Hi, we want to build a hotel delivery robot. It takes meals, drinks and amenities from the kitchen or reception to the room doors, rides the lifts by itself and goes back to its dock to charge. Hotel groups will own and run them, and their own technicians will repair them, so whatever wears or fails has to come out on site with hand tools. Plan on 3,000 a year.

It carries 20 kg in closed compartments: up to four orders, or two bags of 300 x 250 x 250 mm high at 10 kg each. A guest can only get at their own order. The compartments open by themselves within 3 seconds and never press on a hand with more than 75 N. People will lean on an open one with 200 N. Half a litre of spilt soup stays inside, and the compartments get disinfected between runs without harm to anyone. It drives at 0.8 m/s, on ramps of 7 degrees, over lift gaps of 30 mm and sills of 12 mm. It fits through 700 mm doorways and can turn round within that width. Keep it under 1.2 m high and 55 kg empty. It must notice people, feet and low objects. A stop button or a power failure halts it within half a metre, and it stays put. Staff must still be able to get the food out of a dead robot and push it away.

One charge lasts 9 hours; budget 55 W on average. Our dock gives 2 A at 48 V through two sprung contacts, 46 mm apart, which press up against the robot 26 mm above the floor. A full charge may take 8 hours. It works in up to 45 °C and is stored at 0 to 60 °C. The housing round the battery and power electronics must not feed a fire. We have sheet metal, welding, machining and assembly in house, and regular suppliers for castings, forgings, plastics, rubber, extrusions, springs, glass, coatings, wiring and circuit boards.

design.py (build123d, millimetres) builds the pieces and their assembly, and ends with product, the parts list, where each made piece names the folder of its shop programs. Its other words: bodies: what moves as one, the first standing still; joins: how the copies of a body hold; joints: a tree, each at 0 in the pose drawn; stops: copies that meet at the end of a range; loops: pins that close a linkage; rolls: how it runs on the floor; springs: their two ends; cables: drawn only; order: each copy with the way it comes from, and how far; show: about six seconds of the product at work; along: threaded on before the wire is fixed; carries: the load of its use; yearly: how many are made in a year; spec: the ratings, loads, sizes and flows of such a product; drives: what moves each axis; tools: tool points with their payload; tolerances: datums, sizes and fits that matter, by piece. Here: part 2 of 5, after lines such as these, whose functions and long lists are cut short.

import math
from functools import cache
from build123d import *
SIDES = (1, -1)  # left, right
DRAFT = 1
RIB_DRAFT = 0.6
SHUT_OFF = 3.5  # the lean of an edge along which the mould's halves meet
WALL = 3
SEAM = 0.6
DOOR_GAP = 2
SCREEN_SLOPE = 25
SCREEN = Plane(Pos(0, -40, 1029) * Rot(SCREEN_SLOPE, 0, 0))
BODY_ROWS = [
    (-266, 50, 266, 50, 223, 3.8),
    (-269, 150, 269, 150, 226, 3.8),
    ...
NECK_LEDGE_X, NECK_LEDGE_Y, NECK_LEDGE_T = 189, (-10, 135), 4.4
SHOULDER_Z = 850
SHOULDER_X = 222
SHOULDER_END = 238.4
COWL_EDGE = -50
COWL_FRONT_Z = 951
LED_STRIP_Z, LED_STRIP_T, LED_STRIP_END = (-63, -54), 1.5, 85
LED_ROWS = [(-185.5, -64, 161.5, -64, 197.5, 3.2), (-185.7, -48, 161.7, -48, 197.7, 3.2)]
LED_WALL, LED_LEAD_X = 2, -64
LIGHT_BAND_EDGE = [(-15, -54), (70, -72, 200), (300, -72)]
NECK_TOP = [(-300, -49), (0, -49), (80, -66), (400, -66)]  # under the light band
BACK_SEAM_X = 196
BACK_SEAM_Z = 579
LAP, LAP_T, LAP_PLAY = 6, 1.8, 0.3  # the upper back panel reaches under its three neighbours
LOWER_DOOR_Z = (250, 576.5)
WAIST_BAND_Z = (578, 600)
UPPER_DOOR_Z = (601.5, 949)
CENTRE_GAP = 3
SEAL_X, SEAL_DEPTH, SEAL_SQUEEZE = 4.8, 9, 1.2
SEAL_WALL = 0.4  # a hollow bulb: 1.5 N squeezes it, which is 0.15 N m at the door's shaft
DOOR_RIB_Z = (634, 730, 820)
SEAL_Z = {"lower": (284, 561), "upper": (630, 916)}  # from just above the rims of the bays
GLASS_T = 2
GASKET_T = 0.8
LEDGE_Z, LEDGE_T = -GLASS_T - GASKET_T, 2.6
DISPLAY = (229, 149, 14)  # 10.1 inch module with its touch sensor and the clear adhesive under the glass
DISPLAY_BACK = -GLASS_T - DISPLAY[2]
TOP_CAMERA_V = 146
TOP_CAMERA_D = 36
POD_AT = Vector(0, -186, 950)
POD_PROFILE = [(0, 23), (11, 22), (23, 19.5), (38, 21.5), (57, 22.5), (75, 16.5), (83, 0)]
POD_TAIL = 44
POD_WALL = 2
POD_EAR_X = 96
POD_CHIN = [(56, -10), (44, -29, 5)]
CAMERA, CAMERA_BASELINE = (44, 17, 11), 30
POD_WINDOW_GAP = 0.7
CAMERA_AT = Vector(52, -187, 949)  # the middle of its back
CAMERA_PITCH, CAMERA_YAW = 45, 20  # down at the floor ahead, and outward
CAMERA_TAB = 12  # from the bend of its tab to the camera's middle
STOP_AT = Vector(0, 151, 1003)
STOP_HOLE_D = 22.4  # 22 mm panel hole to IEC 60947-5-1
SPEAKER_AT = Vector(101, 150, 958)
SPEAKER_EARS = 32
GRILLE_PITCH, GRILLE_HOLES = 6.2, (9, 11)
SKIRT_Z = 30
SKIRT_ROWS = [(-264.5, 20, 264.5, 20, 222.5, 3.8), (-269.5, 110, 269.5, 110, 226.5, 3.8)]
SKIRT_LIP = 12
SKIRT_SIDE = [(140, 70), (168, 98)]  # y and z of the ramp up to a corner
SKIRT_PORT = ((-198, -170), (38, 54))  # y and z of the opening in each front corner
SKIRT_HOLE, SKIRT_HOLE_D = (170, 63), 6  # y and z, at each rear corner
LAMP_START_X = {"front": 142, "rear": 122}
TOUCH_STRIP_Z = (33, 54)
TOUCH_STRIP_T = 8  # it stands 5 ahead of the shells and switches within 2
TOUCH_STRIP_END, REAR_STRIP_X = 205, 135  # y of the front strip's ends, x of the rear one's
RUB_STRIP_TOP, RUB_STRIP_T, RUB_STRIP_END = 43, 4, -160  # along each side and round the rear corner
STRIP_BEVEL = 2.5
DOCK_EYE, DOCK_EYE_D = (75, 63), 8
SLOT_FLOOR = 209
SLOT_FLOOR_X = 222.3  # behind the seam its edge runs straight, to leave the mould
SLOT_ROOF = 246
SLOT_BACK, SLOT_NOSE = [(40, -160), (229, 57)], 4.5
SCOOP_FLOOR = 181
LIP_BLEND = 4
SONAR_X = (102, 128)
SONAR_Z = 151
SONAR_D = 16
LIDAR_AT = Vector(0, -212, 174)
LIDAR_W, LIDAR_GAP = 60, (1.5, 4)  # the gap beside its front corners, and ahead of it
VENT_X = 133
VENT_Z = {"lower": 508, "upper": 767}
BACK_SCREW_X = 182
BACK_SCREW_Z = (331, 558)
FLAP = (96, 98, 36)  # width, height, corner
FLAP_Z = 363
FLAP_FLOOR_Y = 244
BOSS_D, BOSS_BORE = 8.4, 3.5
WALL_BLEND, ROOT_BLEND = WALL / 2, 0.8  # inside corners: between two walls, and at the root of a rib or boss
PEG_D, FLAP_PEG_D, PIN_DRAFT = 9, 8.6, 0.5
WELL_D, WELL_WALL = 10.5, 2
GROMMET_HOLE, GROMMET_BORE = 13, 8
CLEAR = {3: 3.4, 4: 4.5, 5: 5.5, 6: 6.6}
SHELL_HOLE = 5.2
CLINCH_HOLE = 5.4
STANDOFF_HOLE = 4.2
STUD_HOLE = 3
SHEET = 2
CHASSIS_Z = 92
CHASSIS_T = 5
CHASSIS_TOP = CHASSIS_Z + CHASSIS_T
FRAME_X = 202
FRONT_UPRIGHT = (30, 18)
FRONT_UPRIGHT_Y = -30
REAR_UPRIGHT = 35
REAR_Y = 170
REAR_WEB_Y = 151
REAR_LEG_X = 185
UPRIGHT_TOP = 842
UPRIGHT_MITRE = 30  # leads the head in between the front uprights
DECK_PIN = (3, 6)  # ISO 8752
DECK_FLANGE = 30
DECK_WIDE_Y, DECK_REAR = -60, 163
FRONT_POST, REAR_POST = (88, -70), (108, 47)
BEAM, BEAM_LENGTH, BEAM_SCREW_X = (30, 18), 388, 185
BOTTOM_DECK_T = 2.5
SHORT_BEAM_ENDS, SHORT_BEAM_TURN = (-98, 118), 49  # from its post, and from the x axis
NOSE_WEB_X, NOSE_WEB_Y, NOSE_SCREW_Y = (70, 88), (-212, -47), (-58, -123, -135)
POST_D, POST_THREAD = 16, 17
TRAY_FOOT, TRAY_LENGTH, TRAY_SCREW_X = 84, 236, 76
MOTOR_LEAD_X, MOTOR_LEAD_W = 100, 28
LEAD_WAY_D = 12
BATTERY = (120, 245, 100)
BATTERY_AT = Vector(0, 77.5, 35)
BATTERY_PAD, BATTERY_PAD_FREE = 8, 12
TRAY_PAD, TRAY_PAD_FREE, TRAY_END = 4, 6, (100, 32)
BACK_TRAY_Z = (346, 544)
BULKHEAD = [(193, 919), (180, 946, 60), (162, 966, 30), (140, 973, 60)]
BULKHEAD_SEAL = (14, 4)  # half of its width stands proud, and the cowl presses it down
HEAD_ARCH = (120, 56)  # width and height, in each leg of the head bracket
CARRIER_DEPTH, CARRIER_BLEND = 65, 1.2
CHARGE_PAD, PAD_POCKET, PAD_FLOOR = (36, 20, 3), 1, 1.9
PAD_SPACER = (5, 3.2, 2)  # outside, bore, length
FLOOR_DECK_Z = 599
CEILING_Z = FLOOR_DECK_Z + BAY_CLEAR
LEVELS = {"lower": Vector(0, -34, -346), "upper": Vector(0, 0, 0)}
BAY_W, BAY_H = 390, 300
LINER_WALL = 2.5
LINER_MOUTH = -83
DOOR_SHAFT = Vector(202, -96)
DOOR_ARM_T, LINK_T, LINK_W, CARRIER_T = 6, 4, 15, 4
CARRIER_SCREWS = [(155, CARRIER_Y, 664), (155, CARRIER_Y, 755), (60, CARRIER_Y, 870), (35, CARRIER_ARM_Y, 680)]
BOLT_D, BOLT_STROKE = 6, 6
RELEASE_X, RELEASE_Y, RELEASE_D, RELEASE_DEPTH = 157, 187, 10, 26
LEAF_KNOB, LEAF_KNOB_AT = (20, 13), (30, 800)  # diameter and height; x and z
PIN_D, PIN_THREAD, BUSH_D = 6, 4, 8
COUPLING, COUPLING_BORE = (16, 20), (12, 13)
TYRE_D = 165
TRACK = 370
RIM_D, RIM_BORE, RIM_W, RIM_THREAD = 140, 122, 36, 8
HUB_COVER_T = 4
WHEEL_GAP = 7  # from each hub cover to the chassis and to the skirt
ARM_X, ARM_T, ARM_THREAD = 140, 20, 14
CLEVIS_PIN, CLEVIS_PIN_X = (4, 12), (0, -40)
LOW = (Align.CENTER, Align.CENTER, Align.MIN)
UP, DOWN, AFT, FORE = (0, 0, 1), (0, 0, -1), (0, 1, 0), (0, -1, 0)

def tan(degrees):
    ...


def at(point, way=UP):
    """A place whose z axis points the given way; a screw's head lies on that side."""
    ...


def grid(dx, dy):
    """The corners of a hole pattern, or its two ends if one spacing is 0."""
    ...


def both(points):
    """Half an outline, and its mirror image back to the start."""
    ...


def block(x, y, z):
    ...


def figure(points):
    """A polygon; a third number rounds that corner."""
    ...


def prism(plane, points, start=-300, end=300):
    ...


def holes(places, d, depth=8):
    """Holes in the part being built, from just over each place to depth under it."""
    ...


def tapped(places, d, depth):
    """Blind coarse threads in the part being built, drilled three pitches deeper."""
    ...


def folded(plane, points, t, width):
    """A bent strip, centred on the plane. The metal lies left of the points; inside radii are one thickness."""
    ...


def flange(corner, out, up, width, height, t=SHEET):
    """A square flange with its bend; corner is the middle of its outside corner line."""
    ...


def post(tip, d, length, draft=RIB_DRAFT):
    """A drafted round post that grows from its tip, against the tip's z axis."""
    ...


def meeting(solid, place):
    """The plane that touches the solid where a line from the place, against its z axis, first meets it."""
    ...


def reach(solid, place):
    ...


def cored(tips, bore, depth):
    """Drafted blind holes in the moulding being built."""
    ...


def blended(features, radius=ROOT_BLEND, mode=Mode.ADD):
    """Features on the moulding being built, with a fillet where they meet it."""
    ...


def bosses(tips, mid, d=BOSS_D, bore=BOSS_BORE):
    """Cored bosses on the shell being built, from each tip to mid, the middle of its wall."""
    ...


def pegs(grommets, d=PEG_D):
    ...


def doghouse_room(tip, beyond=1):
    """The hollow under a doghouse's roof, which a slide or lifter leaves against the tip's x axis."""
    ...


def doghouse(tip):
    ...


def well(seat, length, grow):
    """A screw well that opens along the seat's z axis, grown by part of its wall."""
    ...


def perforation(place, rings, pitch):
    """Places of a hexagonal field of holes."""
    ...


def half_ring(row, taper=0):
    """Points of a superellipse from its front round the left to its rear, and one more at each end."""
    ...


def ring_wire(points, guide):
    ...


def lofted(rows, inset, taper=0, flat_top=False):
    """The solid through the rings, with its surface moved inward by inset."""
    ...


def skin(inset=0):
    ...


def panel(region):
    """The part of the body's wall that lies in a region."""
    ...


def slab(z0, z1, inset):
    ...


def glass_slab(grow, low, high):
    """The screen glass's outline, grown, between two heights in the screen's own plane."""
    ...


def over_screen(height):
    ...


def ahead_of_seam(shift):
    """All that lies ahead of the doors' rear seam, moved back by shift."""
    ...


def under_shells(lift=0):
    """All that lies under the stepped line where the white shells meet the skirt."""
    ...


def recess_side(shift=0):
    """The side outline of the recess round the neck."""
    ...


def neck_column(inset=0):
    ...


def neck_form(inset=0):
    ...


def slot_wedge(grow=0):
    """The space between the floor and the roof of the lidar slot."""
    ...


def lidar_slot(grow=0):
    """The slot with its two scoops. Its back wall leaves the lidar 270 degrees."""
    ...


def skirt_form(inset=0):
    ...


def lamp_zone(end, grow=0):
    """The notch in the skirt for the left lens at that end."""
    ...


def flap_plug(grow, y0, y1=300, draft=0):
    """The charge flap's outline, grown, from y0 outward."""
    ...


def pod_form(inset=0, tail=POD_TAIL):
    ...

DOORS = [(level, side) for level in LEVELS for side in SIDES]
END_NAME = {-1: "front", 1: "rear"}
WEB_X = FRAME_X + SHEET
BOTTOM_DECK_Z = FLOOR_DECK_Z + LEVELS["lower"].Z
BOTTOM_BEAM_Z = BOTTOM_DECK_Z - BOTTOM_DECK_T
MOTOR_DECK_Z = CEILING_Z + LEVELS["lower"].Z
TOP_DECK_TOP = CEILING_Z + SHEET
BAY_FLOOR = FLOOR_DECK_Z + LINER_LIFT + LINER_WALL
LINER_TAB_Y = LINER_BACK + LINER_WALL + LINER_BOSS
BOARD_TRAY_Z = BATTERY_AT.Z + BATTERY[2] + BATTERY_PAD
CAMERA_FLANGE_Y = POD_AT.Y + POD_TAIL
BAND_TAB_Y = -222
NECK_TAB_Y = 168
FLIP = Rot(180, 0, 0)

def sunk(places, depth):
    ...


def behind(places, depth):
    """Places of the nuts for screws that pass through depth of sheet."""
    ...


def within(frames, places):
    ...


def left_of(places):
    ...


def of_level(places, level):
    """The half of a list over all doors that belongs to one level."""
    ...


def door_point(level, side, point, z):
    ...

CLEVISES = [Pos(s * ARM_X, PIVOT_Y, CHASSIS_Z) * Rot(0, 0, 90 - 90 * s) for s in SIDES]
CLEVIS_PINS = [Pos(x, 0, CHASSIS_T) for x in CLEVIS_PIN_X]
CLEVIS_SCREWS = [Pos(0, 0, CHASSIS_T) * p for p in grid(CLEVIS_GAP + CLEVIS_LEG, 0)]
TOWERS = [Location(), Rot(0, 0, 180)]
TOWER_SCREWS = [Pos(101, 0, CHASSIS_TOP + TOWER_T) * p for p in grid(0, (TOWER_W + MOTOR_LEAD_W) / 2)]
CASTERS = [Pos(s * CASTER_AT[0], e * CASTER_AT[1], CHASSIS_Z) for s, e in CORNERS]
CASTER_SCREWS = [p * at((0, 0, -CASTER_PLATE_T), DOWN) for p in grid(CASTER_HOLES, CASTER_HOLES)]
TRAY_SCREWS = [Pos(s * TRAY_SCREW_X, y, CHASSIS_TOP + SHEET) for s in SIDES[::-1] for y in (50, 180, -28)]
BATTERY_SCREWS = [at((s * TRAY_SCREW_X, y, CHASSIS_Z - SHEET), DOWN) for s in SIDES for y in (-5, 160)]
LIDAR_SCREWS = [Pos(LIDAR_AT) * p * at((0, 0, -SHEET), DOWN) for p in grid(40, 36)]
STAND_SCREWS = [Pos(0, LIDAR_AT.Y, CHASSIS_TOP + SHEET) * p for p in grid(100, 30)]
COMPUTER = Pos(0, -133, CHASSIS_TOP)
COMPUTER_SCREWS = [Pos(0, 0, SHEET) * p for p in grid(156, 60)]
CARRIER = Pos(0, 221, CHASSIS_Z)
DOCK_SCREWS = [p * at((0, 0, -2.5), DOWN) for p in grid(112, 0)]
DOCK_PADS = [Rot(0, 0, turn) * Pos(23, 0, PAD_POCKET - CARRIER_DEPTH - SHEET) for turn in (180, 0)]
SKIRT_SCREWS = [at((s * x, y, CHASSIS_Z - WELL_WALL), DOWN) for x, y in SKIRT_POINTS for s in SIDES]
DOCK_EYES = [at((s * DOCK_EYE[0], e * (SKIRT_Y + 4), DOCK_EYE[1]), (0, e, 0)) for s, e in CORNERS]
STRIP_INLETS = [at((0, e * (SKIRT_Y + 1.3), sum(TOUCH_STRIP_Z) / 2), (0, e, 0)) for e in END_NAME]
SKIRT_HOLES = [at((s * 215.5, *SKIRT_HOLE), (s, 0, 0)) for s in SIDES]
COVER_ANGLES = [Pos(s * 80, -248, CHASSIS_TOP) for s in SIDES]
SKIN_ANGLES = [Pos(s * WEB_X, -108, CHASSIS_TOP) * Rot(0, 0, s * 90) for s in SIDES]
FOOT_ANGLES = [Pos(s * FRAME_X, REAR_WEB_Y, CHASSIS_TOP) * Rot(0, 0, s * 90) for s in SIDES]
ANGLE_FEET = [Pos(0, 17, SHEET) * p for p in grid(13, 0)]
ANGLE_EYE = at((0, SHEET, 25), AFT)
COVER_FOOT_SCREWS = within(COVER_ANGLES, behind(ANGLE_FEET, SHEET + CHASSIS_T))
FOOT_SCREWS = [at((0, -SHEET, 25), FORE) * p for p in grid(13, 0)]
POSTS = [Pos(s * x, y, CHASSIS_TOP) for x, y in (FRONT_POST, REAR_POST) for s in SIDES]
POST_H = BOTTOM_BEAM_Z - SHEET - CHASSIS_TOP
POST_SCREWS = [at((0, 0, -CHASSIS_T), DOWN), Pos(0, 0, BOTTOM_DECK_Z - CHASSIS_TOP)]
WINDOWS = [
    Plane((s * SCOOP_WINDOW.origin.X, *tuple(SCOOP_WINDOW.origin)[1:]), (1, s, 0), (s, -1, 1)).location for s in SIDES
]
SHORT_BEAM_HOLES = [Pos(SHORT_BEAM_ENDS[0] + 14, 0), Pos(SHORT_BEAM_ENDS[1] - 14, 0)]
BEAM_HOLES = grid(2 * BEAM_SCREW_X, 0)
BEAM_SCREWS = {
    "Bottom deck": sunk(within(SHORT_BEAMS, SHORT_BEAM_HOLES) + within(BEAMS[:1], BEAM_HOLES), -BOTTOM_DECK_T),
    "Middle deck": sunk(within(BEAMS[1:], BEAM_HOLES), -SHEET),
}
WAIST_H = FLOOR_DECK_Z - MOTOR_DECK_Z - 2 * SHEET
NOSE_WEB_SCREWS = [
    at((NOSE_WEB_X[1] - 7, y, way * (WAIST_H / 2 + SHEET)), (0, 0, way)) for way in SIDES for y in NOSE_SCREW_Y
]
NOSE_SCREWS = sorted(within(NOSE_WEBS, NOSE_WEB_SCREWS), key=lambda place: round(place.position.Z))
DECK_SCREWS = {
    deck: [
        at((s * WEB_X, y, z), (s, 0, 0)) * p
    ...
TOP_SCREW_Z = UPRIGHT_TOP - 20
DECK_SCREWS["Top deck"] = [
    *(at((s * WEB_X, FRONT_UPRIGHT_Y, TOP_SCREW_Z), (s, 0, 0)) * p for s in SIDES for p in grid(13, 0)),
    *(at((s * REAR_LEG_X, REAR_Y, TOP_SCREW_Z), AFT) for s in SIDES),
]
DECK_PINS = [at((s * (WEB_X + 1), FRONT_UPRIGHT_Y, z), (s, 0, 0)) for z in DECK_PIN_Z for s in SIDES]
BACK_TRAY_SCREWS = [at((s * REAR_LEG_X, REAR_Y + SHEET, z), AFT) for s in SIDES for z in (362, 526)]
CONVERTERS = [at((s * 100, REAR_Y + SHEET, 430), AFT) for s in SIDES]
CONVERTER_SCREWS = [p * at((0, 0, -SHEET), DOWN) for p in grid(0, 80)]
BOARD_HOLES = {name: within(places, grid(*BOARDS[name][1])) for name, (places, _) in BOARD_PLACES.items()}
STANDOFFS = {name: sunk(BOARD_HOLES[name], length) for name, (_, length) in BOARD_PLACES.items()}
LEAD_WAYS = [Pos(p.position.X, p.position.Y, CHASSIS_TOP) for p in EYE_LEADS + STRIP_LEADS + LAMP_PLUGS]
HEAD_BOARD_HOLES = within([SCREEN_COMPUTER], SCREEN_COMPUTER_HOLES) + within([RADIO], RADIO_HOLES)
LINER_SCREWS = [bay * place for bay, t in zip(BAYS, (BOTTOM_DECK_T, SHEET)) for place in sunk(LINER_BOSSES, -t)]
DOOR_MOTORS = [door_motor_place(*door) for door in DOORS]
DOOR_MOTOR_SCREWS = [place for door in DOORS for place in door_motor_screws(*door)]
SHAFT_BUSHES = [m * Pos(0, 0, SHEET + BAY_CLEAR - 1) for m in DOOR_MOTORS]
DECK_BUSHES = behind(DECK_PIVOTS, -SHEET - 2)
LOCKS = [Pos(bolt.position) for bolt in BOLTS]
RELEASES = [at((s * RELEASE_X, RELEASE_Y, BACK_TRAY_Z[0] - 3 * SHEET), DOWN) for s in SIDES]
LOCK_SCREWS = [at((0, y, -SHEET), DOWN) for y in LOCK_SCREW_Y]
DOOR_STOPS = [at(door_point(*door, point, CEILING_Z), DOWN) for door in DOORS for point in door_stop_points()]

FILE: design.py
LEAF_SCREWS = {
    door: [at(door_point(*door, Vector(x, y + CARRIER_T), z), AFT) for x, y, z in CARRIER_SCREWS] for door in DOORS
}

# Shells
# With the doors open the waist band pulls off, and the door motors come out behind it.
BAND_GROMMETS = [at((s * 90, BAND_TAB_Y + SHEET, WAIST_BAND_Z[0] + 7), AFT) for s in SIDES]
SKIN_SCREWS = [at((s * FRAME_X, REAR_WEB_Y, z), (-s, 0, 0)) for s in SIDES for z in (205, 395, 495)]
SKIN_PEG_POINTS = [(FRONT_UPRIGHT_Y, 320), (FRONT_UPRIGHT_Y, 515), (FRONT_UPRIGHT_Y, 790), (REAR_WEB_Y, 770)]
SKIN_GROMMETS = [at((s * FRAME_X, y, z), (-s, 0, 0)) for s in SIDES for y, z in SKIN_PEG_POINTS]
TAIL_GROMMETS = within(SKIN_ANGLES, [ANGLE_EYE])
BACK_GROMMETS = [at((s * REAR_LEG_X, REAR_Y - SHEET, z), FORE) for s in SIDES for z in (690, 795)]
BACK_SCREWS = [at((s * BACK_SCREW_X, REAR_Y + WELL_WALL, z), AFT) for s in SIDES for z in BACK_SCREW_Z]
UPRIGHT_NUTS = sorted(behind(BACK_SCREWS + BACK_TRAY_SCREWS, 2 * SHEET), key=lambda place: -place.position.X)
FLAP_GROMMETS = [at((0, FLAP_FLOOR_Y - WELL_WALL, FLAP_Z + s * 32), FORE) for s in SIDES]
PEG_PAST = 3
MAIN_SWITCH, FREEWHEEL_SWITCH, CHARGE_SOCKET = (at((30 * k, FLAP_FLOOR_Y, FLAP_Z), AFT) for k in (1, 0, -1))

# Head
NECK_SCREWS = [at((s * 42, NECK_TAB_Y - SHEET, TOP_DECK_TOP + 22), FORE) for s in SIDES]
SPEAKERS = [at((s * SPEAKER_AT.X, SPEAKER_AT.Y, SPEAKER_AT.Z), FORE) for s in SIDES]
SPEAKER_SCREWS = within(SPEAKERS, [Pos(0, 0, SHEET) * p for p in grid(2 * SPEAKER_EARS, 0)])
POD_SCREWS = [at((s * POD_EAR_X, CAMERA_FLANGE_Y - POD_WALL, POD_AT.Z), FORE) for s in SIDES]
CAMERAS = [
    Pos(s * CAMERA_AT.X, CAMERA_AT.Y, CAMERA_AT.Z) * Rot(0, 0, s * CAMERA_YAW) * Rot(90 + CAMERA_PITCH, 0, 0)
    for s in SIDES
]
SHELF_Z = (CAMERAS[0] * Pos(0, -CAMERA_TAB)).position.Z
SHELF_SCREWS = [at((s * 12, CAMERA_FLANGE_Y + SHEET, POD_AT.Z), AFT) for s in SIDES]
CAMERA_SCREWS = [p * at((0, 0, -SHEET), DOWN) for p in grid(26, 0)]
POD_WINDOWS = [Plane(Pos(-POD_AT) * camera).offset(CAMERA[2] + POD_WINDOW_GAP + POD_WALL) for camera in CAMERAS]
CAMERA_LEADS = [at((s * 44, CAMERA_FLANGE_Y + SHEET, POD_AT.Z + 8), AFT) for s in SIDES]
COWL_SCREWS = [SCREEN.location * p * at((0, 0, DISPLAY_BACK - SHEET), DOWN) for p in grid(304, 70)]
DISPLAY_SCREWS = [p * at((0, 0, DISPLAY_BACK - SHEET), DOWN) for p in grid(200, 70)]
HEAD_LEGS_Y = (-98, 35)
HEAD_SCREWS = [at((s * 85, y, CEILING_Z), DOWN) for s in SIDES for y in (HEAD_LEGS_Y[0] - 15, HEAD_LEGS_Y[1] + 15)]
# The driver reaches the head bracket's two rear screws through the liner's roof.
LINER_ROOF = Pos(0, LINER_MOUTH, BAY_FLOOR + BAY_H) * Rot(-DRAFT, 0, 0)
ACCESS_HOLES = [LINER_ROOF * Pos(p.position.X, p.position.Y - LINER_MOUTH) * FLIP for p in HEAD_SCREWS[1::2]]
CAMERA_SLEEVE = SCREEN.location * Pos(0, TOP_CAMERA_V, -32) * FLIP
ANTENNAS = [SCREEN.location * Pos(s * 70, 99, LEDGE_Z - LEDGE_T) * FLIP for s in SIDES]


def flush(places, form, inset):
    """The places, moved outward until they lie just inside the form's surface."""
    return [place * Pos(0, 0, round(reach(form, place * FLIP), 1) - inset) for place in places]


@cache
def sonar_places():
    return flush([at((s * x, 0, SONAR_Z), FORE) for s in SIDES for x in SONAR_X], skin(), 1.5)


@cache
def eye_places():
    return flush(sunk(DOCK_EYES, 50), skirt_form(), 0.5)


@cache
def leaf_knob_places():
    """On the face of each leaf, beside its meeting edge."""
    x, z = LEAF_KNOB_AT
    return [meeting(skin(), at((side * x, 0, z + LEVELS[level].Z), AFT)).location for level, side in DOORS]


# ======== Shells


def cowl_region():
    return over_screen(COWL_EDGE) & block((-400, 400), (-400, 400), (COWL_FRONT_Z, 1300))


def make_head_cowl():
    with BuildPart() as cowl:
        add(panel(cowl_region()))
        add(SCREEN * glass_slab(3, LEDGE_Z - LEDGE_T, -1))
        add(SCREEN * glass_slab(0.5, LEDGE_Z, 5), mode=Mode.SUBTRACT)
        with BuildSketch(SCREEN):
            RectangleRounded(DISPLAY[0] + 6, DISPLAY[1] + 6, 4)
        extrude(amount=-8, mode=Mode.SUBTRACT)
        tips, height = sunk(COWL_SCREWS, SHEET), LEDGE_Z - DISPLAY_BACK
        add([post(tip, BOSS_D, height - 1) for tip in tips])
        cored(tips, BOSS_BORE, height - 1.4)
        add(post(CAMERA_SLEEVE, TOP_CAMERA_D + 4, 40) & skin(WALL / 2))
        add(post(CAMERA_SLEEVE, TOP_CAMERA_D + 0.1, 40), mode=Mode.SUBTRACT)
        add(Pos(POD_AT) * pod_form(-SEAM, POD_TAIL + 1), mode=Mode.SUBTRACT)
    return cowl.part


def make_light_band():
    with BuildPart() as band:
        add(panel(SCREEN * prism(Plane.YZ, [*LIGHT_BAND_EDGE, (300, COWL_EDGE), (LIGHT_BAND_EDGE[0][0], COWL_EDGE)])))
    return band.part


def make_led_carrier():
    """A curved wall with a notch for the lead; its brim is cemented into the cowl."""
    (low, high), end = (row[1] for row in LED_ROWS), LED_STRIP_END - 5
    inside = [
        (front + t, z, rear - t, z, half - t, fullness)
        for (front, z, rear, _, half, fullness), t in zip(LED_ROWS, (LED_WALL - 0.4, LED_WALL))
    ]
    brim = block((-300, 300), (-300, 300), (high, high + LED_WALL))
    notch = [(LED_LEAD_X + u, z) for u, z in both([(3.5, low - 1), (2.5, LED_STRIP_Z[1])])]
    with BuildPart() as carrier:
        add([lofted(LED_ROWS, 0), brim])
        fillet(carrier.faces().filter_by(Plane.XY).sort_by(Axis.Z)[1].inner_wires().edges(), LED_WALL / 2)
        add(lofted(inside, 0), mode=Mode.SUBTRACT)
        extrude(lofted(inside, 0).faces().sort_by(Axis.Z)[-1], LED_WALL, UP, mode=Mode.SUBTRACT)
        add(prism(Plane.XZ, notch), mode=Mode.SUBTRACT)
        side = [(end + 0.5, low), (300, low), (300, 0), (end, 0), (end, high)]
        add(prism(Plane.YZ, side), mode=Mode.INTERSECT)
        add(SCREEN.location.inverse() * skin(WALL), mode=Mode.INTERSECT)
    return carrier.part


def over_neck():
    return SCREEN * prism(Plane.YZ, [*NECK_TOP, (400, 100), (-300, 100)], -310, 310)


def neck_region():
    """What the neck cover takes of its form."""
    side = [(300, 842), (-20, 842), (-90, 940), (-70, 1100), (300, 1100)]
    return prism(Plane.YZ, side, -SHOULDER_X, SHOULDER_X) - over_neck()


def neck_ledge():
    front, rear = NECK_LEDGE_Y
    with BuildPart() as ledge:
        with BuildSketch(Plane.XZ.offset(-rear)), Locations((NECK_LEDGE_X, TOP_DECK_TOP)):
            Rectangle(40, NECK_LEDGE_T, align=Align.MIN)
        extrude(amount=rear - front, taper=RIB_DRAFT)
    return ledge.part


def make_neck_cover():
    field = sorted(GridLocations(GRILLE_PITCH, GRILLE_PITCH, *GRILLE_HOLES), key=lambda p: p.position.length)
    grilles = within(SPEAKERS, field[:-4])  # without their corners
    ledge = neck_ledge() & neck_column(WALL / 2)
    with BuildPart() as neck:
        add(neck_form())
        add(skin(WALL + SEAM) & neck_region(), mode=Mode.INTERSECT)
        add(neck_form(WALL), mode=Mode.SUBTRACT)
        split(bisect_by=Plane.XZ.offset(-SHOULDER_END))
        holes([at(STOP_AT, AFT)], STOP_HOLE_D)
        blended([ledge, ledge.mirror(Plane.YZ)])
        bosses(sunk(NECK_SCREWS + SPEAKER_SCREWS, SHEET), neck_column(WALL / 2))
        holes(grilles, 2.5, 60)
    return neck.part


def pod_chin(inset=0, tail=POD_TAIL):
    with BuildPart() as chin:
        for y, grow in ((-20, -inset), (tail, (tail + 20) * tan(DRAFT) - inset)):
            with BuildSketch(Plane.XZ.offset(-y)):
                add(figure(both([(x + grow, z - grow, *(v + grow for v in r)) for x, z, *r in POD_CHIN])))
        loft(ruled=True)
    return chin.part


def lobes_and_chin(inset=0, tail=POD_TAIL):
    lobes = pod_form(inset, tail)
    for window in POD_WINDOWS:
        lobes = lobes.split(window.offset(-inset), Keep.BOTTOM)
    return [lobes, (pod_chin(inset, tail) & Pos(-POD_AT) * skin(inset)).solid()]


def pod_room():
    lobes, chin = lobes_and_chin(POD_WALL, POD_TAIL + 1)
    rims = [edge for window in POD_WINDOWS for edge in lobes.faces().filter_by(window).edges()]
    sill = chin.edges().filter_by(lambda edge: edge.center().Y < POD_TAIL / 4 and edge.center().Z < POD_CHIN[0][1])
    return lobes.fillet(POD_WALL / 2, rims) + chin.fillet(POD_WALL / 2, sill.filter_by(Plane.YZ, reverse=True))


def make_camera_pod():
    lobes, chin = lobes_and_chin()
    with BuildPart() as pod:
        add(lobes)
        blended(chin, POD_WALL / 2)
        with BuildSketch(Plane.XZ.offset(-POD_TAIL)):
            SlotCenterToCenter(2 * POD_EAR_X, 14)
            with Locations(*grid(2 * POD_EAR_X, 0)):
                Circle(CLEAR[4] / 2, mode=Mode.SUBTRACT)
        extrude(amount=POD_WALL)
        fillet(pod.edges(Select.NEW).filter_by(lambda edge: edge.center().Y < POD_TAIL - 1.5), POD_WALL / 2)
        add(pod_room(), mode=Mode.SUBTRACT)
    return pod.part


@cache
def make_left_side_skin():
    (y, z), *edge = recess_side()
    y -= (y - edge[0][0]) * (SHOULDER_Z - z) / (edge[0][1] - z)
    recess = prism(Plane.YZ, [(300, SHOULDER_Z), (y, SHOULDER_Z), *edge, (0, 1100), (300, 1100)])
    slot_end = SLOT_BACK[1][1] - 4
    with BuildPart() as side:
        add(panel(block((BACK_SEAM_X, 300), (-200, 300), (60, 1050))))
        cuts = [ahead_of_seam(DOOR_GAP / 2), under_shells(SEAM), recess, Pos(0, 0, -SEAM) * cowl_region()]
        for cut in [*cuts, slot_wedge() & block((0, 300), (-300, slot_end), (0, 400))]:
            add(cut, mode=Mode.SUBTRACT)
        add([doghouse(tip) for tip in sunk(left_of(SKIN_SCREWS), SHEET)])
        pegs(left_of(SKIN_GROMMETS + TAIL_GROMMETS))
    return side.part


def mirrored(piece):
    with BuildPart() as other:
        add(piece)
        mirror(about=Plane.YZ, mode=Mode.REPLACE)
    return other.part


def make_right_side_skin():
    return mirrored(make_left_side_skin())


def back_wall(low, high):
    half = BACK_SEAM_X - SEAM
    return panel(block((-half, half), (100, 300), (low, high)))


def vents(level):
    """The two vents of a bay, in the back panel being built."""
    holes([p for s in SIDES for p in perforation(at((s * VENT_X, 280, VENT_Z[level]), AFT), 3, 5)], 2.8, 60)


def upper_back_region(grow=0):
    half, low, high = BACK_SEAM_X - SEAM + grow, BACK_SEAM_Z + SEAM - grow, SHOULDER_Z - 26
    return prism(Plane.YZ, [(100, low), (300, low), (300, high + 200 * tan(SHUT_OFF)), (100, high)], -half, half)


def make_upper_back_panel():
    lap = (skin(WALL + LAP_PLAY) & upper_back_region(LAP)) + (skin(WALL / 2) & upper_back_region())
    lap = lap - Pos(0, 0, LAP / 2) * upper_back_region(-LAP / 2) - skin(WALL + LAP_PLAY + LAP_T)
    with BuildPart() as back:
        add(back_wall(BACK_SEAM_Z + SEAM, SHOULDER_Z))
        add(lap)
        pegs(BACK_GROMMETS)
        vents("upper")
    return back.part


def back_hollows(grow):
    pocket = flap_plug(grow, FLAP_FLOOR_Y - grow, 320, DRAFT)
    return [pocket, *(well(seat, 150, grow) for seat in BACK_SCREWS)]


def make_lower_back_panel():
    with BuildPart() as back:
        add(back_wall(SKIRT_SIDE[1][1] + SEAM, BACK_SEAM_Z))
        add([hollow & skin(WALL / 2) for hollow in back_hollows(WELL_WALL)])
        add(back_hollows(0), mode=Mode.SUBTRACT)
        holes(BACK_SCREWS, SHELL_HOLE)
        holes(FLAP_GROMMETS, GROMMET_HOLE)
        holes([MAIN_SWITCH], 20.2)
        holes([FREEWHEEL_SWITCH, CHARGE_SOCKET], 16.2)
        vents("lower")
    return back.part


def make_charge_flap():
    with BuildPart() as flap:
        add(panel(flap_plug(-0.4, 200)))
        with BuildSketch(Plane(at((0, 250, FLAP_Z + FLAP[1] / 2), AFT))):
            SlotOverall(22, 8)
        extrude(amount=40, mode=Mode.SUBTRACT)
        pegs(FLAP_GROMMETS, FLAP_PEG_D)
    return flap.part


def behind_wall(depth):
    """The room behind the front wall, from a depth on."""
    return Pos(0, depth, 0) * skin(WALL)


def door_rib(z):
    """A level rib inside the front wall, thinner toward the back"""
    front, root, tip = -reach(skin(), at((1, 0, z), AFT)), 1, 1 - 55 * tan(RIB_DRAFT)
    side = [(front, z - root), (front + 55, z - tip), (front + 55, z + tip), (front, z + root)]
    return (prism(Plane.YZ, side, SEAL_X + 1, 172) & skin(WALL / 2)) - behind_wall(SEAL_DEPTH - 2)


def door_slides(level):
    """The two doghouses by the meeting edge are cored from there, through gaps in its rib."""
    return [doghouse_room(tip, tip.position.X + 20) for tip in sunk(LEAF_SCREWS[level, 1][2:], CARRIER_T)]


def meeting_rib(level):
    front = -240 + LEVELS[level].Y
    lean = 70 * tan(RIB_DRAFT)
    plan = [(SEAL_X, front), (SEAL_X + 2.6, front), (SEAL_X + 2.6 - lean, front + 70), (SEAL_X + lean, front + 70)]
    rib = (prism(Plane.XY, plan, *SEAL_Z[level]) & skin(WALL / 2)) - behind_wall(SEAL_DEPTH)
    return (rib - door_slides(level)).solids()


def door_seal(level):
    """The bulb at its free width, about the middle plane."""
    low, high = SEAL_Z[level]
    heights = [low + (high - low) * k / 8 for k in range(9)]
    centres = [(0, SEAL_DEPTH / 2 - reach(skin(WALL), at((1, 0, z), AFT)), z) for z in heights]
    with BuildPart() as bulb:
        for inset, mode in ((0, Mode.ADD), (SEAL_WALL, Mode.SUBTRACT)):
            with BuildSketch(*map(Plane, centres)):
                RectangleRounded(SEAL_X + SEAL_SQUEEZE - 2 * inset, SEAL_DEPTH - 1 - 2 * inset, 2.5 - inset)
            loft(mode=mode)
    return bulb.part


def make_lower_door_seal():
    return door_seal("lower")


def make_upper_door_seal():
    return door_seal("upper")


@cache
def door_leaf(level):
    low, high = LOWER_DOOR_Z if level == "lower" else UPPER_DOOR_Z
    with BuildPart() as leaf:
        add(panel(ahead_of_seam(-DOOR_GAP / 2) & block((CENTRE_GAP / 2, 300), (-300, 0), (low, high))))
        if level == "upper":
            with BuildSketch(Plane(at(POD_AT, AFT))):
                SlotOverall(2 * POD_PROFILE[-1][0] + 6, 52)
            extrude(amount=50, both=True, mode=Mode.SUBTRACT)
            add(Pos(POD_AT) * pod_chin(-DOOR_GAP), mode=Mode.SUBTRACT)
        add([*meeting_rib(level), *(door_rib(z + LEVELS[level].Z) for z in DOOR_RIB_Z)])
        add([doghouse(tip) for tip in sunk(LEAF_SCREWS[level, 1], CARRIER_T)])
    return leaf.part


def make_lower_left_door():
    return door_leaf("lower")


def make_lower_right_door():
    return mirrored(door_leaf("lower"))


def make_upper_left_door():
    return door_leaf("upper")


def make_upper_right_door():
    return mirrored(door_leaf("upper"))


def make_waist_band():
    (low, high), front = WAIST_BAND_Z, BODY_ROWS[4][0]
    lean = 200 * tan(RIB_DRAFT)
    side = prism(Plane.YZ, [(front - 1, low), (front + 200, low + lean), (front + 200, high - lean), (front - 1, high)])
    with BuildPart() as band:
        add(panel(ahead_of_seam(0) & side))
        pegs(BAND_GROMMETS)
    return band.part


def base_front():
    """Where the base cover is the outer wall; behind and above, it lies inside the other shells."""
    return ahead_of_seam(DOOR_GAP / 2 - SEAM) & block((-300, 300), (-400, 0), (40, 230))


def base_inside(inset=WALL + SEAM):
    return Pos(0, 0, -60) * slab(SLOT_FLOOR, SLOT_FLOOR + 160, inset)


def lidar_opening():
    """Through the slot's floor and back wall. Its sides lean, because the mould's halves meet along them."""
    half, front, rear = LIDAR_W / 2 + LIDAR_GAP[0], LIDAR_AT.Y - LIDAR_W / 2 - LIDAR_GAP[1], SLOT_BACK[0][1] + 10
    outline = both([(half, front), (half + (rear - front) * tan(SHUT_OFF), rear)])
    return prism(Plane.XY, outline, SLOT_FLOOR - 9, SLOT_ROOF - 5)


def beside_slot_floor():
    return [block(sorted((s * SLOT_FLOOR_X, s * 290)), (-130, 200), (200, 221)) - base_front() for s in SIDES]


def base_form(inset=0):
    """The solid front of the base, blended along the lip of the slot and round its scoops."""
    with BuildPart() as form:
        add((skin(inset) & base_front()) - lidar_slot(inset))
        lip = form.faces().filter_by(GeomType.BSPLINE).sort_by(SortBy.AREA)[-2:].edges()
        lip = lip.filter_by(lambda edge: edge.bounding_box().min.Z > SCOOP_FLOOR - inset - 1)
        fillet(lip, max(LIP_BLEND - inset, WALL_BLEND))
    return form.part


def make_base_cover():
    with BuildPart() as cover:
        add(base_form())
        add(base_form(WALL), mode=Mode.SUBTRACT)
        add((lidar_slot(WALL) & base_inside()) - base_front() - lidar_slot() - beside_slot_floor())
        add(under_shells(SEAM), mode=Mode.SUBTRACT)
        add(lidar_opening(), mode=Mode.SUBTRACT)
        for window in WINDOWS:
            add(Solid.extrude(Pos(0, -3, 0) * window * Face.make_rect(30, 7), (0, 12, 0)), mode=Mode.SUBTRACT)
        sleeves = behind(sonar_places(), 8)
        blended([post(sleeve, SONAR_D + 3.6, 14) & skin(WALL / 2) for sleeve in sleeves])
        holes(sleeves, SONAR_D + 0.1, 14)
        bosses(sunk(within(COVER_ANGLES, [ANGLE_EYE]), SHEET), skin(WALL / 2))
    return cover.part


def make_base_window():
    with BuildPart() as window:
        with BuildSketch():
            RectangleRounded(40, 13, 4)
        extrude(amount=1)
    return window.part


def skirt_wall():
    outer = skirt_form() & under_shells() & block((-300, 300), (-300, 300), (SKIRT_Z, 120))
    with BuildPart() as room:
        add(skirt_form(WALL) & block((-300, 300), (-300, 300), (SKIRT_Z + WALL, 120)))
        fillet(room.faces().sort_by(Axis.Z)[0].edges(), WALL_BLEND)
    return outer - room.part


def skirt_well(seat, length, grow):
    """A screw well that is wider by the radius round its floor, so that the head still bears on the flat."""
    with BuildPart() as form:
        add(post(seat * Pos(0, 0, -grow) * FLIP, WELL_D + 2 * grow + ROOT_BLEND, length, DRAFT))
        fillet(form.faces().sort_by(Axis.Z)[-1].edges(), ROOT_BLEND + grow / 2)
    return form.part


def skirt_port(side):
    """The opening in a front corner, drafted for a slide that draws sideways."""
    (y0, y1), (z0, z1) = SKIRT_PORT
    with BuildPart() as port:
        with BuildSketch(Plane(at((side * 192, (y0 + y1) / 2, (z0 + z1) / 2), (side, 0, 0)))):
            RectangleRounded(y1 - y0, z1 - z0, 3)
        extrude(amount=70, taper=-DRAFT)
    return port.part


def make_skirt(eyes=True):
    with BuildPart() as opening:
        add(skirt_form(SKIRT_LIP))
        with BuildSketch():
            RectangleRounded(TRACK + RIM_W + 2 * (HUB_COVER_T + WHEEL_GAP), TYRE_D, 6)
        extrude(amount=SKIRT_Z + WALL + 1)
        holes([Pos(s.position.X, s.position.Y, 120) for s in SKIRT_SCREWS], 26, 110)
        add(block((-300, 300), (-300, 300), (0, SKIRT_Z + WALL + 1)), mode=Mode.INTERSECT)
    with BuildPart() as skirt:
        add(skirt_wall())
        add(opening.part, mode=Mode.SUBTRACT)
        for notch in map(lamp_zone, LAMP_START_X):
            add([notch, notch.mirror(Plane.YZ)], mode=Mode.SUBTRACT)
        blended([skirt_well(seat, CHASSIS_Z - SKIRT_Z - 1, WELL_WALL) for seat in SKIRT_SCREWS], WELL_WALL / 2)
        add([skirt_well(seat, CHASSIS_Z, 0) for seat in SKIRT_SCREWS], mode=Mode.SUBTRACT)
        holes(SKIRT_SCREWS, CLEAR[5] + 0.5)
        add([skirt_port(side) for side in SIDES], mode=Mode.SUBTRACT)
        if eyes:
            holes(DOCK_EYES + STRIP_INLETS, DOCK_EYE_D)
            holes(SKIRT_HOLES, SKIRT_HOLE_D)
    return skirt.part


@cache
def corner_lens(end):
    with BuildPart() as lens:
        add(skirt_form() & lamp_zone(end, -0.3) & under_shells())
        add(skirt_form(WALL), mode=Mode.SUBTRACT)
    return lens.part


def make_front_left_lens():
    return corner_lens("front")


def make_front_right_lens():
    return mirrored(corner_lens("front"))


def make_rear_left_lens():
    return corner_lens("rear")


def make_rear_right_lens():
    return mirrored(corner_lens("rear"))


def skirt_strip(t, top, region):
    """What lies in a region of a strip round the skirt, with its upper edge bevelled."""
    low, (a, b) = TOUCH_STRIP_Z[0], SKIRT_ROWS

    def ring(z, proud):
        front, _, rear, _, half, fullness = (u + (v - u) * (z - a[1]) / (b[1] - a[1]) for u, v in zip(a, b))
        guide = half_ring((front, z, rear, z, half, fullness))
        moved = [p - Vector(UP).cross(r - q).normalized() * proud for q, p, r in zip(guide, guide[1:], guide[2:])]
        return ring_wire(moved, guide)

    with BuildPart() as strip:
        add(Solid.make_loft([ring(low, t), ring(top - STRIP_BEVEL, t), ring(top, t - STRIP_BEVEL)], ruled=True))
        add(region, mode=Mode.INTERSECT)
        add(skirt_form(), mode=Mode.SUBTRACT)
    return strip.part


def rear_strip_region(grow=0):
    """Its ends are mitred."""
    low, high = TOUCH_STRIP_Z[0] - 1, TOUCH_STRIP_Z[1] + 1
    ends = [(REAR_STRIP_X + grow + RUB_STRIP_TOP - z, z) for z in (low, high)]
    return prism(Plane.XZ, both(ends), -310, 0)


def make_touch_strip():
    return skirt_strip(TOUCH_STRIP_T, TOUCH_STRIP_Z[1], block((-300, 300), (-300, -TOUCH_STRIP_END), (0, 100)))


def make_rear_touch_strip():
    return skirt_strip(TOUCH_STRIP_T, TOUCH_STRIP_Z[1], rear_strip_region())


@cache
def make_left_rub_strip():
    side = block((0, 300), (RUB_STRIP_END, 300), (TOUCH_STRIP_Z[0] - 0.5, TOUCH_STRIP_Z[1]))
    return skirt_strip(RUB_STRIP_T, RUB_STRIP_TOP, side - rear_strip_region(SEAM))


def make_right_rub_strip():
    return mirrored(make_left_rub_strip())


def make_screen_glass():
    with BuildPart() as glass:
        add(glass_slab(0, -GLASS_T, 0))
    return glass.part

def make_screen_gasket():
    with BuildPart() as gasket:
        add(glass_slab(0, 0, GASKET_T))
        with BuildSketch():
            RectangleRounded(DISPLAY[0] + 6, DISPLAY[1] + 6, 4)
        extrude(amount=GASKET_T, mode=Mode.SUBTRACT)
    return gasket.part


def make_display():
    with BuildPart() as display:
        with Locations((0, 0, DISPLAY_BACK)):
            Box(*DISPLAY, align=LOW)
        holes(DISPLAY_SCREWS, 3)
    return display.part


# ======== Frame


def chassis_holes():
    """Diameters and places; the first two are threads."""
    m4 = STAND_SCREWS + within([COMPUTER], COMPUTER_SCREWS) + within([CARRIER], DOCK_SCREWS)
    m4 += within(SKIN_ANGLES + FOOT_ANGLES, ANGLE_FEET)
    m5 = TRAY_SCREWS + BATTERY_SCREWS + SKIRT_SCREWS + within(CASTERS, CASTER_SCREWS) + within(TOWERS, TOWER_SCREWS)
    return [
        (4, m4),
        (5, m5),
        (STANDOFF_HOLE, STANDOFFS["Wheel driver board"] + STANDOFFS["Lamp board"]),
        (CLEAR[4], COVER_FOOT_SCREWS),
        (CLEAR[6], POSTS + within(CLEVISES, CLEVIS_SCREWS)),
        (LEAD_WAY_D, LEAD_WAYS),
        (CLEVIS_PIN[0], within(CLEVISES, CLEVIS_PINS)),
    ]


def make_chassis_plate():
    inner, wheel = ARM_X - ARM_T / 2 - 8, (TRACK - RIM_W) / 2 - HUB_COVER_T - WHEEL_GAP
    half = MOTOR_LEAD_W / 2
    notch = [(240, -94), (wheel + 12, -94, 6), (wheel, -80, 6), (wheel, -50, 3), (inner, -50, 5)]
    notch += [(inner, -half, 3), (MOTOR_LEAD_X, -half, 6), (MOTOR_LEAD_X, half, 6), (inner, half, 3)]
    notch += [(inner, 57, 5), (wheel, 57, 3), (wheel, 90, 6), (240, 90)]
    with BuildPart() as plate:
        add(slab(CHASSIS_Z, CHASSIS_TOP, 8))
        with BuildSketch(Plane.XY.offset(CHASSIS_Z)):
            add(figure(notch))
            mirror(about=Plane.YZ)
            with Locations((0, BATTERY_AT.Y)):
                RectangleRounded(BATTERY[0] + 10, BATTERY[1] + 10, 4)
            with Locations((0, CARRIER.position.Y)):
                SlotOverall(60, 12)
        extrude(amount=CHASSIS_T, mode=Mode.SUBTRACT)
        for d, places in chassis_holes():
            holes([Pos(p.position.X, p.position.Y, CHASSIS_TOP) for p in places], d)
    return plate.part


def hat(half, foot, low, high, length):
    """A hat section along y; low and high are the undersides of its feet and its crown."""
    return folded(Plane.XZ, both([(-foot, low), (-half, low), (-half, high)]), SHEET, length)


def make_battery_tray():
    """Screwed on from below."""
    end, floor = BATTERY[1] / 2 + TRAY_PAD + SHEET, BATTERY_AT.Z - SHEET
    with BuildPart() as tray:
        with Locations((0, BATTERY_AT.Y)):
            add(hat(BATTERY[0] / 2 + TRAY_PAD + SHEET, TRAY_FOOT, CHASSIS_Z - SHEET, floor, TRAY_LENGTH))
            with Locations((0, 0, floor)):
                Box(TRAY_END[0], 2 * (end - 3 * SHEET), SHEET, align=LOW)
            add([flange((0, e * end, floor), (0, e, 0), UP, *TRAY_END) for e in END_NAME])
        holes(BATTERY_SCREWS + sunk(TRAY_SCREWS, SHEET + CHASSIS_T), CLEAR[5] + 0.5)
    return tray.part


def make_board_tray():
    with BuildPart() as tray:
        with Locations((0, BATTERY_AT.Y)):
            add(hat(BATTERY[0] / 2 + 3, TRAY_FOOT, CHASSIS_TOP, BOARD_TRAY_Z, TRAY_LENGTH))
        holes(TRAY_SCREWS + sunk(BATTERY_SCREWS, SHEET + CHASSIS_T), CLEAR[5] + 0.5)
        holes(BOARD_HOLES["Power board"] + BOARD_HOLES["Motion board"], STANDOFF_HOLE, 10)
    return tray.part


def make_battery_pad():
    with BuildPart() as pad:
        with BuildSketch():
            RectangleRounded(80, 200, 6)
        extrude(amount=BATTERY_PAD_FREE)
    return pad.part


def make_tray_pad():
    with BuildPart() as pad:
        with BuildSketch():
            RectangleRounded(90, 24, 4)
        extrude(amount=TRAY_PAD_FREE)
    return pad.part


def make_lidar_stand():
    with BuildPart() as stand:
        with Locations((0, LIDAR_AT.Y)):
            add(hat(36, 60, CHASSIS_TOP, LIDAR_AT.Z - SHEET, 50))
        holes(STAND_SCREWS, SHELL_HOLE)
        holes(LIDAR_SCREWS, CLEAR[3])
    return stand.part


def small_angle(foot_hole, eyes, eye_hole):
    with BuildPart() as angle:
        add(folded(Plane.YZ, [(0, 37), (0, 0), (26, 0)], SHEET, 28))
        holes(ANGLE_FEET, foot_hole)
        holes(eyes, eye_hole)
    return angle.part


def make_cover_angle():
    return small_angle(CLINCH_HOLE, [ANGLE_EYE], SHELL_HOLE)


def make_skin_angle():
    return small_angle(CLEAR[4], [ANGLE_EYE], GROMMET_HOLE)


def make_upright_angle():
    return small_angle(CLEAR[4], FOOT_SCREWS, CLINCH_HOLE)


def make_deck_post():
    with BuildPart() as rod:
        Cylinder(POST_D / 2, POST_H, align=LOW)
        tapped([FLIP, Pos(0, 0, POST_H)], 6, POST_THREAD)
    return rod.part


def beam(start, end, screws, posts):
    half, depth = BEAM[0] / 2, BEAM[1]
    with BuildPart() as channel:
        add(folded(Plane.YZ.offset((start + end) / 2), both([(half, -depth), (half, 0)]), SHEET, end - start))
        holes(screws, CLINCH_HOLE)
        holes(posts, CLEAR[6] + 0.4)
    return channel.part


def make_short_deck_beam():
    return beam(*SHORT_BEAM_ENDS, SHORT_BEAM_HOLES, [Location()])


def make_deck_beam():
    return beam(-BEAM_LENGTH / 2, BEAM_LENGTH / 2, BEAM_HOLES, grid(2 * REAR_POST[0], 0))


def make_nose_web():
    (web, lips), (front, rear), half = NOSE_WEB_X, NOSE_WEB_Y, WAIST_H / 2
    section = [(lips, half), (web, half), (web, -half), (lips, -half)]
    with BuildPart() as channel:
        add(folded(Plane.XZ.offset(-(front + rear) / 2), section, SHEET, rear - front))
        holes(NOSE_WEB_SCREWS, CLINCH_HOLE)
    return channel.part


def upright_holes(side, front):
    """Diameter and places of the holes in one upright."""
    lists = [
        (SHELL_HOLE, [p for places in DECK_SCREWS.values() for p in places] + within(FOOT_ANGLES, FOOT_SCREWS)),
        (SHELL_HOLE, behind(SKIN_SCREWS, SHEET)),
        (DECK_PIN[0], sunk(DECK_PINS, 1)),
        (CLINCH_HOLE, sunk(BACK_SCREWS + BACK_TRAY_SCREWS, SHEET)),
        (GROMMET_HOLE, behind(SKIN_GROMMETS + BACK_GROMMETS, SHEET)),
    ]
    lists = [(d, [p for p in places if p.position.X * side > 0 and (p.position.Y < 0) == front]) for d, places in lists]
    return [(d, places) for d, places in lists if places]


def front_upright_section():
    half, depth = FRONT_UPRIGHT[0] / 2, FRONT_UPRIGHT[1]
    side = [(half, 0), (half, depth), (half - SHEET, depth), (half - SHEET, SHEET)]
    return [(FRAME_X + u, FRONT_UPRIGHT_Y - v) for v, u in both(side)]


def make_front_upright():
    with BuildPart() as channel:
        with BuildSketch(Plane.XY.offset(BOTTOM_DECK_Z)):
            Polygon(*front_upright_section(), align=None)
        extrude(amount=UPRIGHT_TOP - BOTTOM_DECK_Z)
        split(bisect_by=Plane((FRAME_X + FRONT_UPRIGHT[1], 0, UPRIGHT_TOP), z_dir=(tan(UPRIGHT_MITRE), 0, -1)))
        for d, places in upright_holes(1, True):
            holes(places, d)
    return channel.part


def rear_upright_section(side):
    corner = [
        (0, 0), (REAR_UPRIGHT, 0), (REAR_UPRIGHT, SHEET), (SHEET, SHEET), (SHEET, REAR_UPRIGHT), (0, REAR_UPRIGHT)
    ]
    return [(side * (WEB_X - u), REAR_Y - v) for u, v in corner][::side]


def rear_upright(side):
    with BuildPart() as angle:
        with BuildSketch(Plane.XY.offset(CHASSIS_TOP)):
            Polygon(*rear_upright_section(side), align=None)
        extrude(amount=UPRIGHT_TOP - CHASSIS_TOP)
        for d, places in upright_holes(side, False):
            holes(places, d)
    return angle.part


def make_left_rear_upright():
    return rear_upright(1)


def make_right_rear_upright():
    return rear_upright(-1)


def deck_blank(name, z, way, nose=-300, floor_of=None, t=SHEET):
    """A deck with its side flanges turned that way; a bay's floor also has the tab that holds the liner."""
    flat, start = FRAME_X - 3 * t, DECK_WIDE_Y + 8
    middle, corner_z = (start + DECK_REAR) / 2, z if way == UP else z + t
    with BuildPart() as deck:
        add(slab(z, z + t, 5.5) & block((-300, 300), (nose, DECK_WIDE_Y), (0, 700)))
        with BuildSketch(Plane.XY.offset(z)):
            add(figure(both([(flat, DECK_WIDE_Y), (flat, DECK_REAR)])))
            if not floor_of:
                with Locations((0, 40)):
                    RectangleRounded(130, 100, 20, mode=Mode.SUBTRACT)
        extrude(amount=t)
        for s in SIDES:
            add(flange((s * FRAME_X, middle, corner_z), (s, 0, 0), way, DECK_REAR - start, DECK_FLANGE, t))
        if floor_of:
            y = LINER_TAB_Y + LEVELS[floor_of].Y + t
            add(block((-80, 80), (y - 3 * t, 200), (z - 1, z + t + 1)), mode=Mode.SUBTRACT)
            add(flange((0, y, z), AFT, UP, 150, 48, t))
            holes(of_level(LINER_SCREWS, floor_of), SHELL_HOLE)
        holes(DECK_SCREWS[name], CLINCH_HOLE)
        holes(DECK_PINS, DECK_PIN[0])
    return deck.part


def make_bottom_deck():
    with BuildPart() as deck:
        add(deck_blank("Bottom deck", BOTTOM_BEAM_Z, UP, floor_of="lower", t=BOTTOM_DECK_T))
        holes(within(POSTS, POST_SCREWS[1:]), CLEAR[6] + 0.4)
        holes(BEAM_SCREWS["Bottom deck"], SHELL_HOLE)
        holes(behind(of_level(SHAFT_BUSHES, "lower"), 0), BUSH_D)
    return deck.part


def motor_holes(level):
    """For a level's two door motors, in the deck being built."""
    holes(sunk(of_level(DOOR_MOTORS, level), -SHEET), COUPLING[0] + 0.6)
    holes(of_level(DOOR_MOTOR_SCREWS, level), CLEAR[3])


def ceiling_holes(level):
    """For the pivots, stops and locks of a level's two guide links, in the deck being built."""
    holes(behind(of_level(DECK_BUSHES, level), 0), BUSH_D)
    holes(of_level(DOOR_STOPS, level), CLINCH_HOLE)
    holes(of_level(LOCKS, level), BOLT_D + 1)
    holes(within(of_level(LOCKS, level), LOCK_SCREWS), CLEAR[3])


def make_motor_deck():
    with BuildPart() as deck:
        add(deck_blank("Motor deck", MOTOR_DECK_Z, DOWN, nose=BAND_TAB_Y + 3 * SHEET))
        for eye in BAND_GROMMETS:
            add(flange((eye.position.X, BAND_TAB_Y, MOTOR_DECK_Z), FORE, UP, 30, 32.5))
        holes(BAND_GROMMETS, GROMMET_HOLE)
        holes(of_level(NOSE_SCREWS, "lower"), CLEAR[4])
        motor_holes("lower")
        ceiling_holes("lower")
    return deck.part


def make_middle_deck():
    with BuildPart() as deck:
        add(deck_blank("Middle deck", FLOOR_DECK_Z - SHEET, UP, floor_of="upper"))
        holes(BEAM_SCREWS["Middle deck"] + of_level(NOSE_SCREWS, "upper"), SHELL_HOLE)
        motor_holes("upper")
    return deck.part


def make_top_deck():
    flat, front, rear = FRAME_X - 3 * SHEET, CAMERA_FLANGE_Y + 3 * SHEET, NECK_TAB_Y - 3 * SHEET
    ear, low = DOOR_SHAFT.X + 9, TOP_SCREW_Z - 12
    outline = [(199, front, 2), (206, -120, 30), (ear, -102, 6), (ear, -80, 6), (flat, -66, 6)]
    outline += [(flat, 40, 30), (178, 120, 30), (136, rear, 8)]
    with BuildPart() as deck:
        with BuildSketch(Plane.XY.offset(CEILING_Z)):
            add(figure(both(outline)))
            with Locations(*grid(290, 0)):
                RectangleRounded(50, 120, 15, mode=Mode.SUBTRACT)
        extrude(amount=SHEET)
        add(flange((0, CAMERA_FLANGE_Y, CEILING_Z), FORE, UP, 2 * BULKHEAD[0][0], BULKHEAD[0][1] - CEILING_Z))
        with BuildSketch(Plane.XZ.offset(-CAMERA_FLANGE_Y)):
            add(figure(both(BULKHEAD)))
        extrude(amount=-SHEET)
        add(flange((0, NECK_TAB_Y, CEILING_Z), AFT, UP, 104, 33))
        for s in SIDES:
            add(flange((s * FRAME_X, FRONT_UPRIGHT_Y, TOP_DECK_TOP), (s, 0, 0), DOWN, 32, TOP_DECK_TOP - low))
            add(flange((s * 105, NECK_TAB_Y, TOP_DECK_TOP), AFT, DOWN, 40, TOP_DECK_TOP - low))
            with Locations((s * 155, NECK_TAB_Y - SHEET / 2, low)):
                Box(80, SHEET, 24, align=LOW)
        holes(DECK_SCREWS["Top deck"] + POD_SCREWS, CLINCH_HOLE)
        holes(DECK_PINS, DECK_PIN[0])
        ceiling_holes("upper")
        holes(behind(of_level(SHAFT_BUSHES, "upper"), 0), BUSH_D)
        holes(NECK_SCREWS + HEAD_SCREWS, SHELL_HOLE)
        holes(HEAD_BOARD_HOLES, STANDOFF_HOLE, 10)
        holes(SHELF_SCREWS, CLEAR[3])
        holes(CAMERA_LEADS, GROMMET_HOLE)
    return deck.part


def make_bulkhead_seal():
    width, t = BULKHEAD_SEAL
    with BuildPart() as strip:
        with BuildSketch(Plane.XZ.offset(-CAMERA_FLANGE_Y - SHEET)):
            offset(figure(both(BULKHEAD)), width / 2, mode=Mode.ADD)
            offset(figure(both(BULKHEAD)), -width / 2, mode=Mode.SUBTRACT)
        extrude(amount=-t)
        split(bisect_by=Plane.XY.offset(COWL_FRONT_Z + 1))
    return strip.part


def make_camera_shelf():
    """A level shelf in the pod; each camera hangs under a tab that is bent up from its front."""
    half, flat, rear = CAMERA[0] / 2 - 4, 2 * SHEET, CAMERA_FLANGE_Y - 3 * SHEET
    tip = Vector(-CAMERA_TAB - CAMERA[1] / 2, 0).rotate(Axis.Z, CAMERA_PITCH - 90)
    bend = Pos((CAMERAS[0] * Pos(0, -CAMERA_TAB)).position) * Rot(0, 0, CAMERA_YAW)
    tab = bend * folded(Plane.YZ, [(tip.X, tip.Y), (0, 0), (flat + 1, 0)], SHEET, 2 * half)
    roots = [tuple((bend * Pos(x, flat)).position)[:2] for x in (-half, half)]
    heel = (bend * Pos(half, flat + 10)).position
    with BuildPart() as shelf:
        with BuildSketch(Plane.XY.offset(SHELF_Z)):
            add(figure(both([*roots, (heel.X, heel.Y), (30, rear)])))
        extrude(amount=SHEET)
        add([tab, tab.mirror(Plane.YZ)])
        add(flange((0, CAMERA_FLANGE_Y, SHELF_Z), AFT, UP, 40, 17))
        holes(SHELF_SCREWS, 3)
        holes(within(CAMERAS, CAMERA_SCREWS), CLEAR[3])
        holes(CAMERAS, 7)
    return shelf.part


def make_head_bracket():
    """Its legs are arches, open below, so that it comes down with the cowl over the screen computer's leads."""
    under = SCREEN.offset(DISPLAY_BACK - SHEET)
    front, rear = [(y, under.origin.Z + (y - under.origin.Y) * tan(SCREEN_SLOPE)) for y in HEAD_LEGS_Y]
    feet = [(y, TOP_DECK_TOP) for y in (front[0] - 24, front[0], rear[0], rear[0] + 24)]
    with BuildPart() as bracket:
        add(folded(Plane.YZ, [*feet[:2], front, rear, *feet[2:]], SHEET, 190))
        with BuildSketch(under):
            RectangleRounded(326, 96, 8)
        extrude(amount=SHEET)
        with BuildSketch(under):
            RectangleRounded(110, 70, 12)
        extrude(amount=SHEET, mode=Mode.SUBTRACT)
        with BuildSketch(Plane.XZ):
            with Locations((0, TOP_DECK_TOP)):
                RectangleRounded(HEAD_ARCH[0], 2 * HEAD_ARCH[1], 12)
        extrude(amount=150, both=True, mode=Mode.SUBTRACT)
        holes(COWL_SCREWS, SHELL_HOLE)
        holes(within([SCREEN.location], DISPLAY_SCREWS), CLEAR[3])
        holes(HEAD_SCREWS, CLINCH_HOLE)
    return bracket.part


def make_back_tray():
    with BuildPart() as tray:
        with BuildSketch(Plane(at((0, REAR_Y, sum(BACK_TRAY_Z) / 2), AFT))):
            RectangleRounded(2 * REAR_LEG_X + 16, BACK_TRAY_Z[1] - BACK_TRAY_Z[0], 6)
            with Locations(*[(s * VENT_X, sum(BACK_TRAY_Z) / 2 - VENT_Z["lower"]) for s in SIDES]):
                Circle(20, mode=Mode.SUBTRACT)
        extrude(amount=SHEET)
        add([flange((knob.position.X, REAR_Y, knob.position.Z), DOWN, AFT, 26, 28) for knob in RELEASES])
        holes(RELEASES, RELEASE_D + 0.3)
        holes(BACK_TRAY_SCREWS, SHELL_HOLE)
        holes(within(CONVERTERS, CONVERTER_SCREWS), CLEAR[3])
        holes(BOARD_HOLES["Door board"], STANDOFF_HOLE, 10)
    return tray.part


def contact_cup(inset, top=0):
    with BuildPart() as cup:
        with BuildSketch(Plane.XY.offset(inset - CARRIER_DEPTH)):
            RectangleRounded(90 - 2 * inset, 24 - 2 * inset, 5 - inset)
        extrude(amount=CARRIER_DEPTH - inset + top, taper=-DRAFT)
        fillet(cup.faces().sort_by(Axis.Z)[0].edges(), CARRIER_BLEND)
    return cup.part


def make_contact_carrier():
    with BuildPart() as carrier:
        add(contact_cup(0))
        with BuildSketch():
            RectangleRounded(128, 30, 6)
        extrude(amount=-LINER_WALL)
        fillet(carrier.edges(Select.NEW), CARRIER_BLEND)
        with Locations((0, 0, PAD_POCKET + PAD_FLOOR - LINER_WALL)):
            add(contact_cup(LINER_WALL, 1), mode=Mode.SUBTRACT)
        with BuildSketch(*sunk(DOCK_PADS, -SHEET)):
            RectangleRounded(*CHARGE_PAD)
            offset(amount=0.2)
        extrude(amount=-SHEET, taper=-3, mode=Mode.SUBTRACT)
        holes(DOCK_SCREWS, SHELL_HOLE)
        holes(behind(DOCK_PADS, 0), PAD_SPACER[0] + 0.2)
    return carrier.part


def make_charge_pad():
    with BuildPart() as pad:
        with BuildSketch():
            RectangleRounded(*CHARGE_PAD)
            Circle(STUD_HOLE / 2, mode=Mode.SUBTRACT)
        extrude(amount=SHEET)
    return pad.part
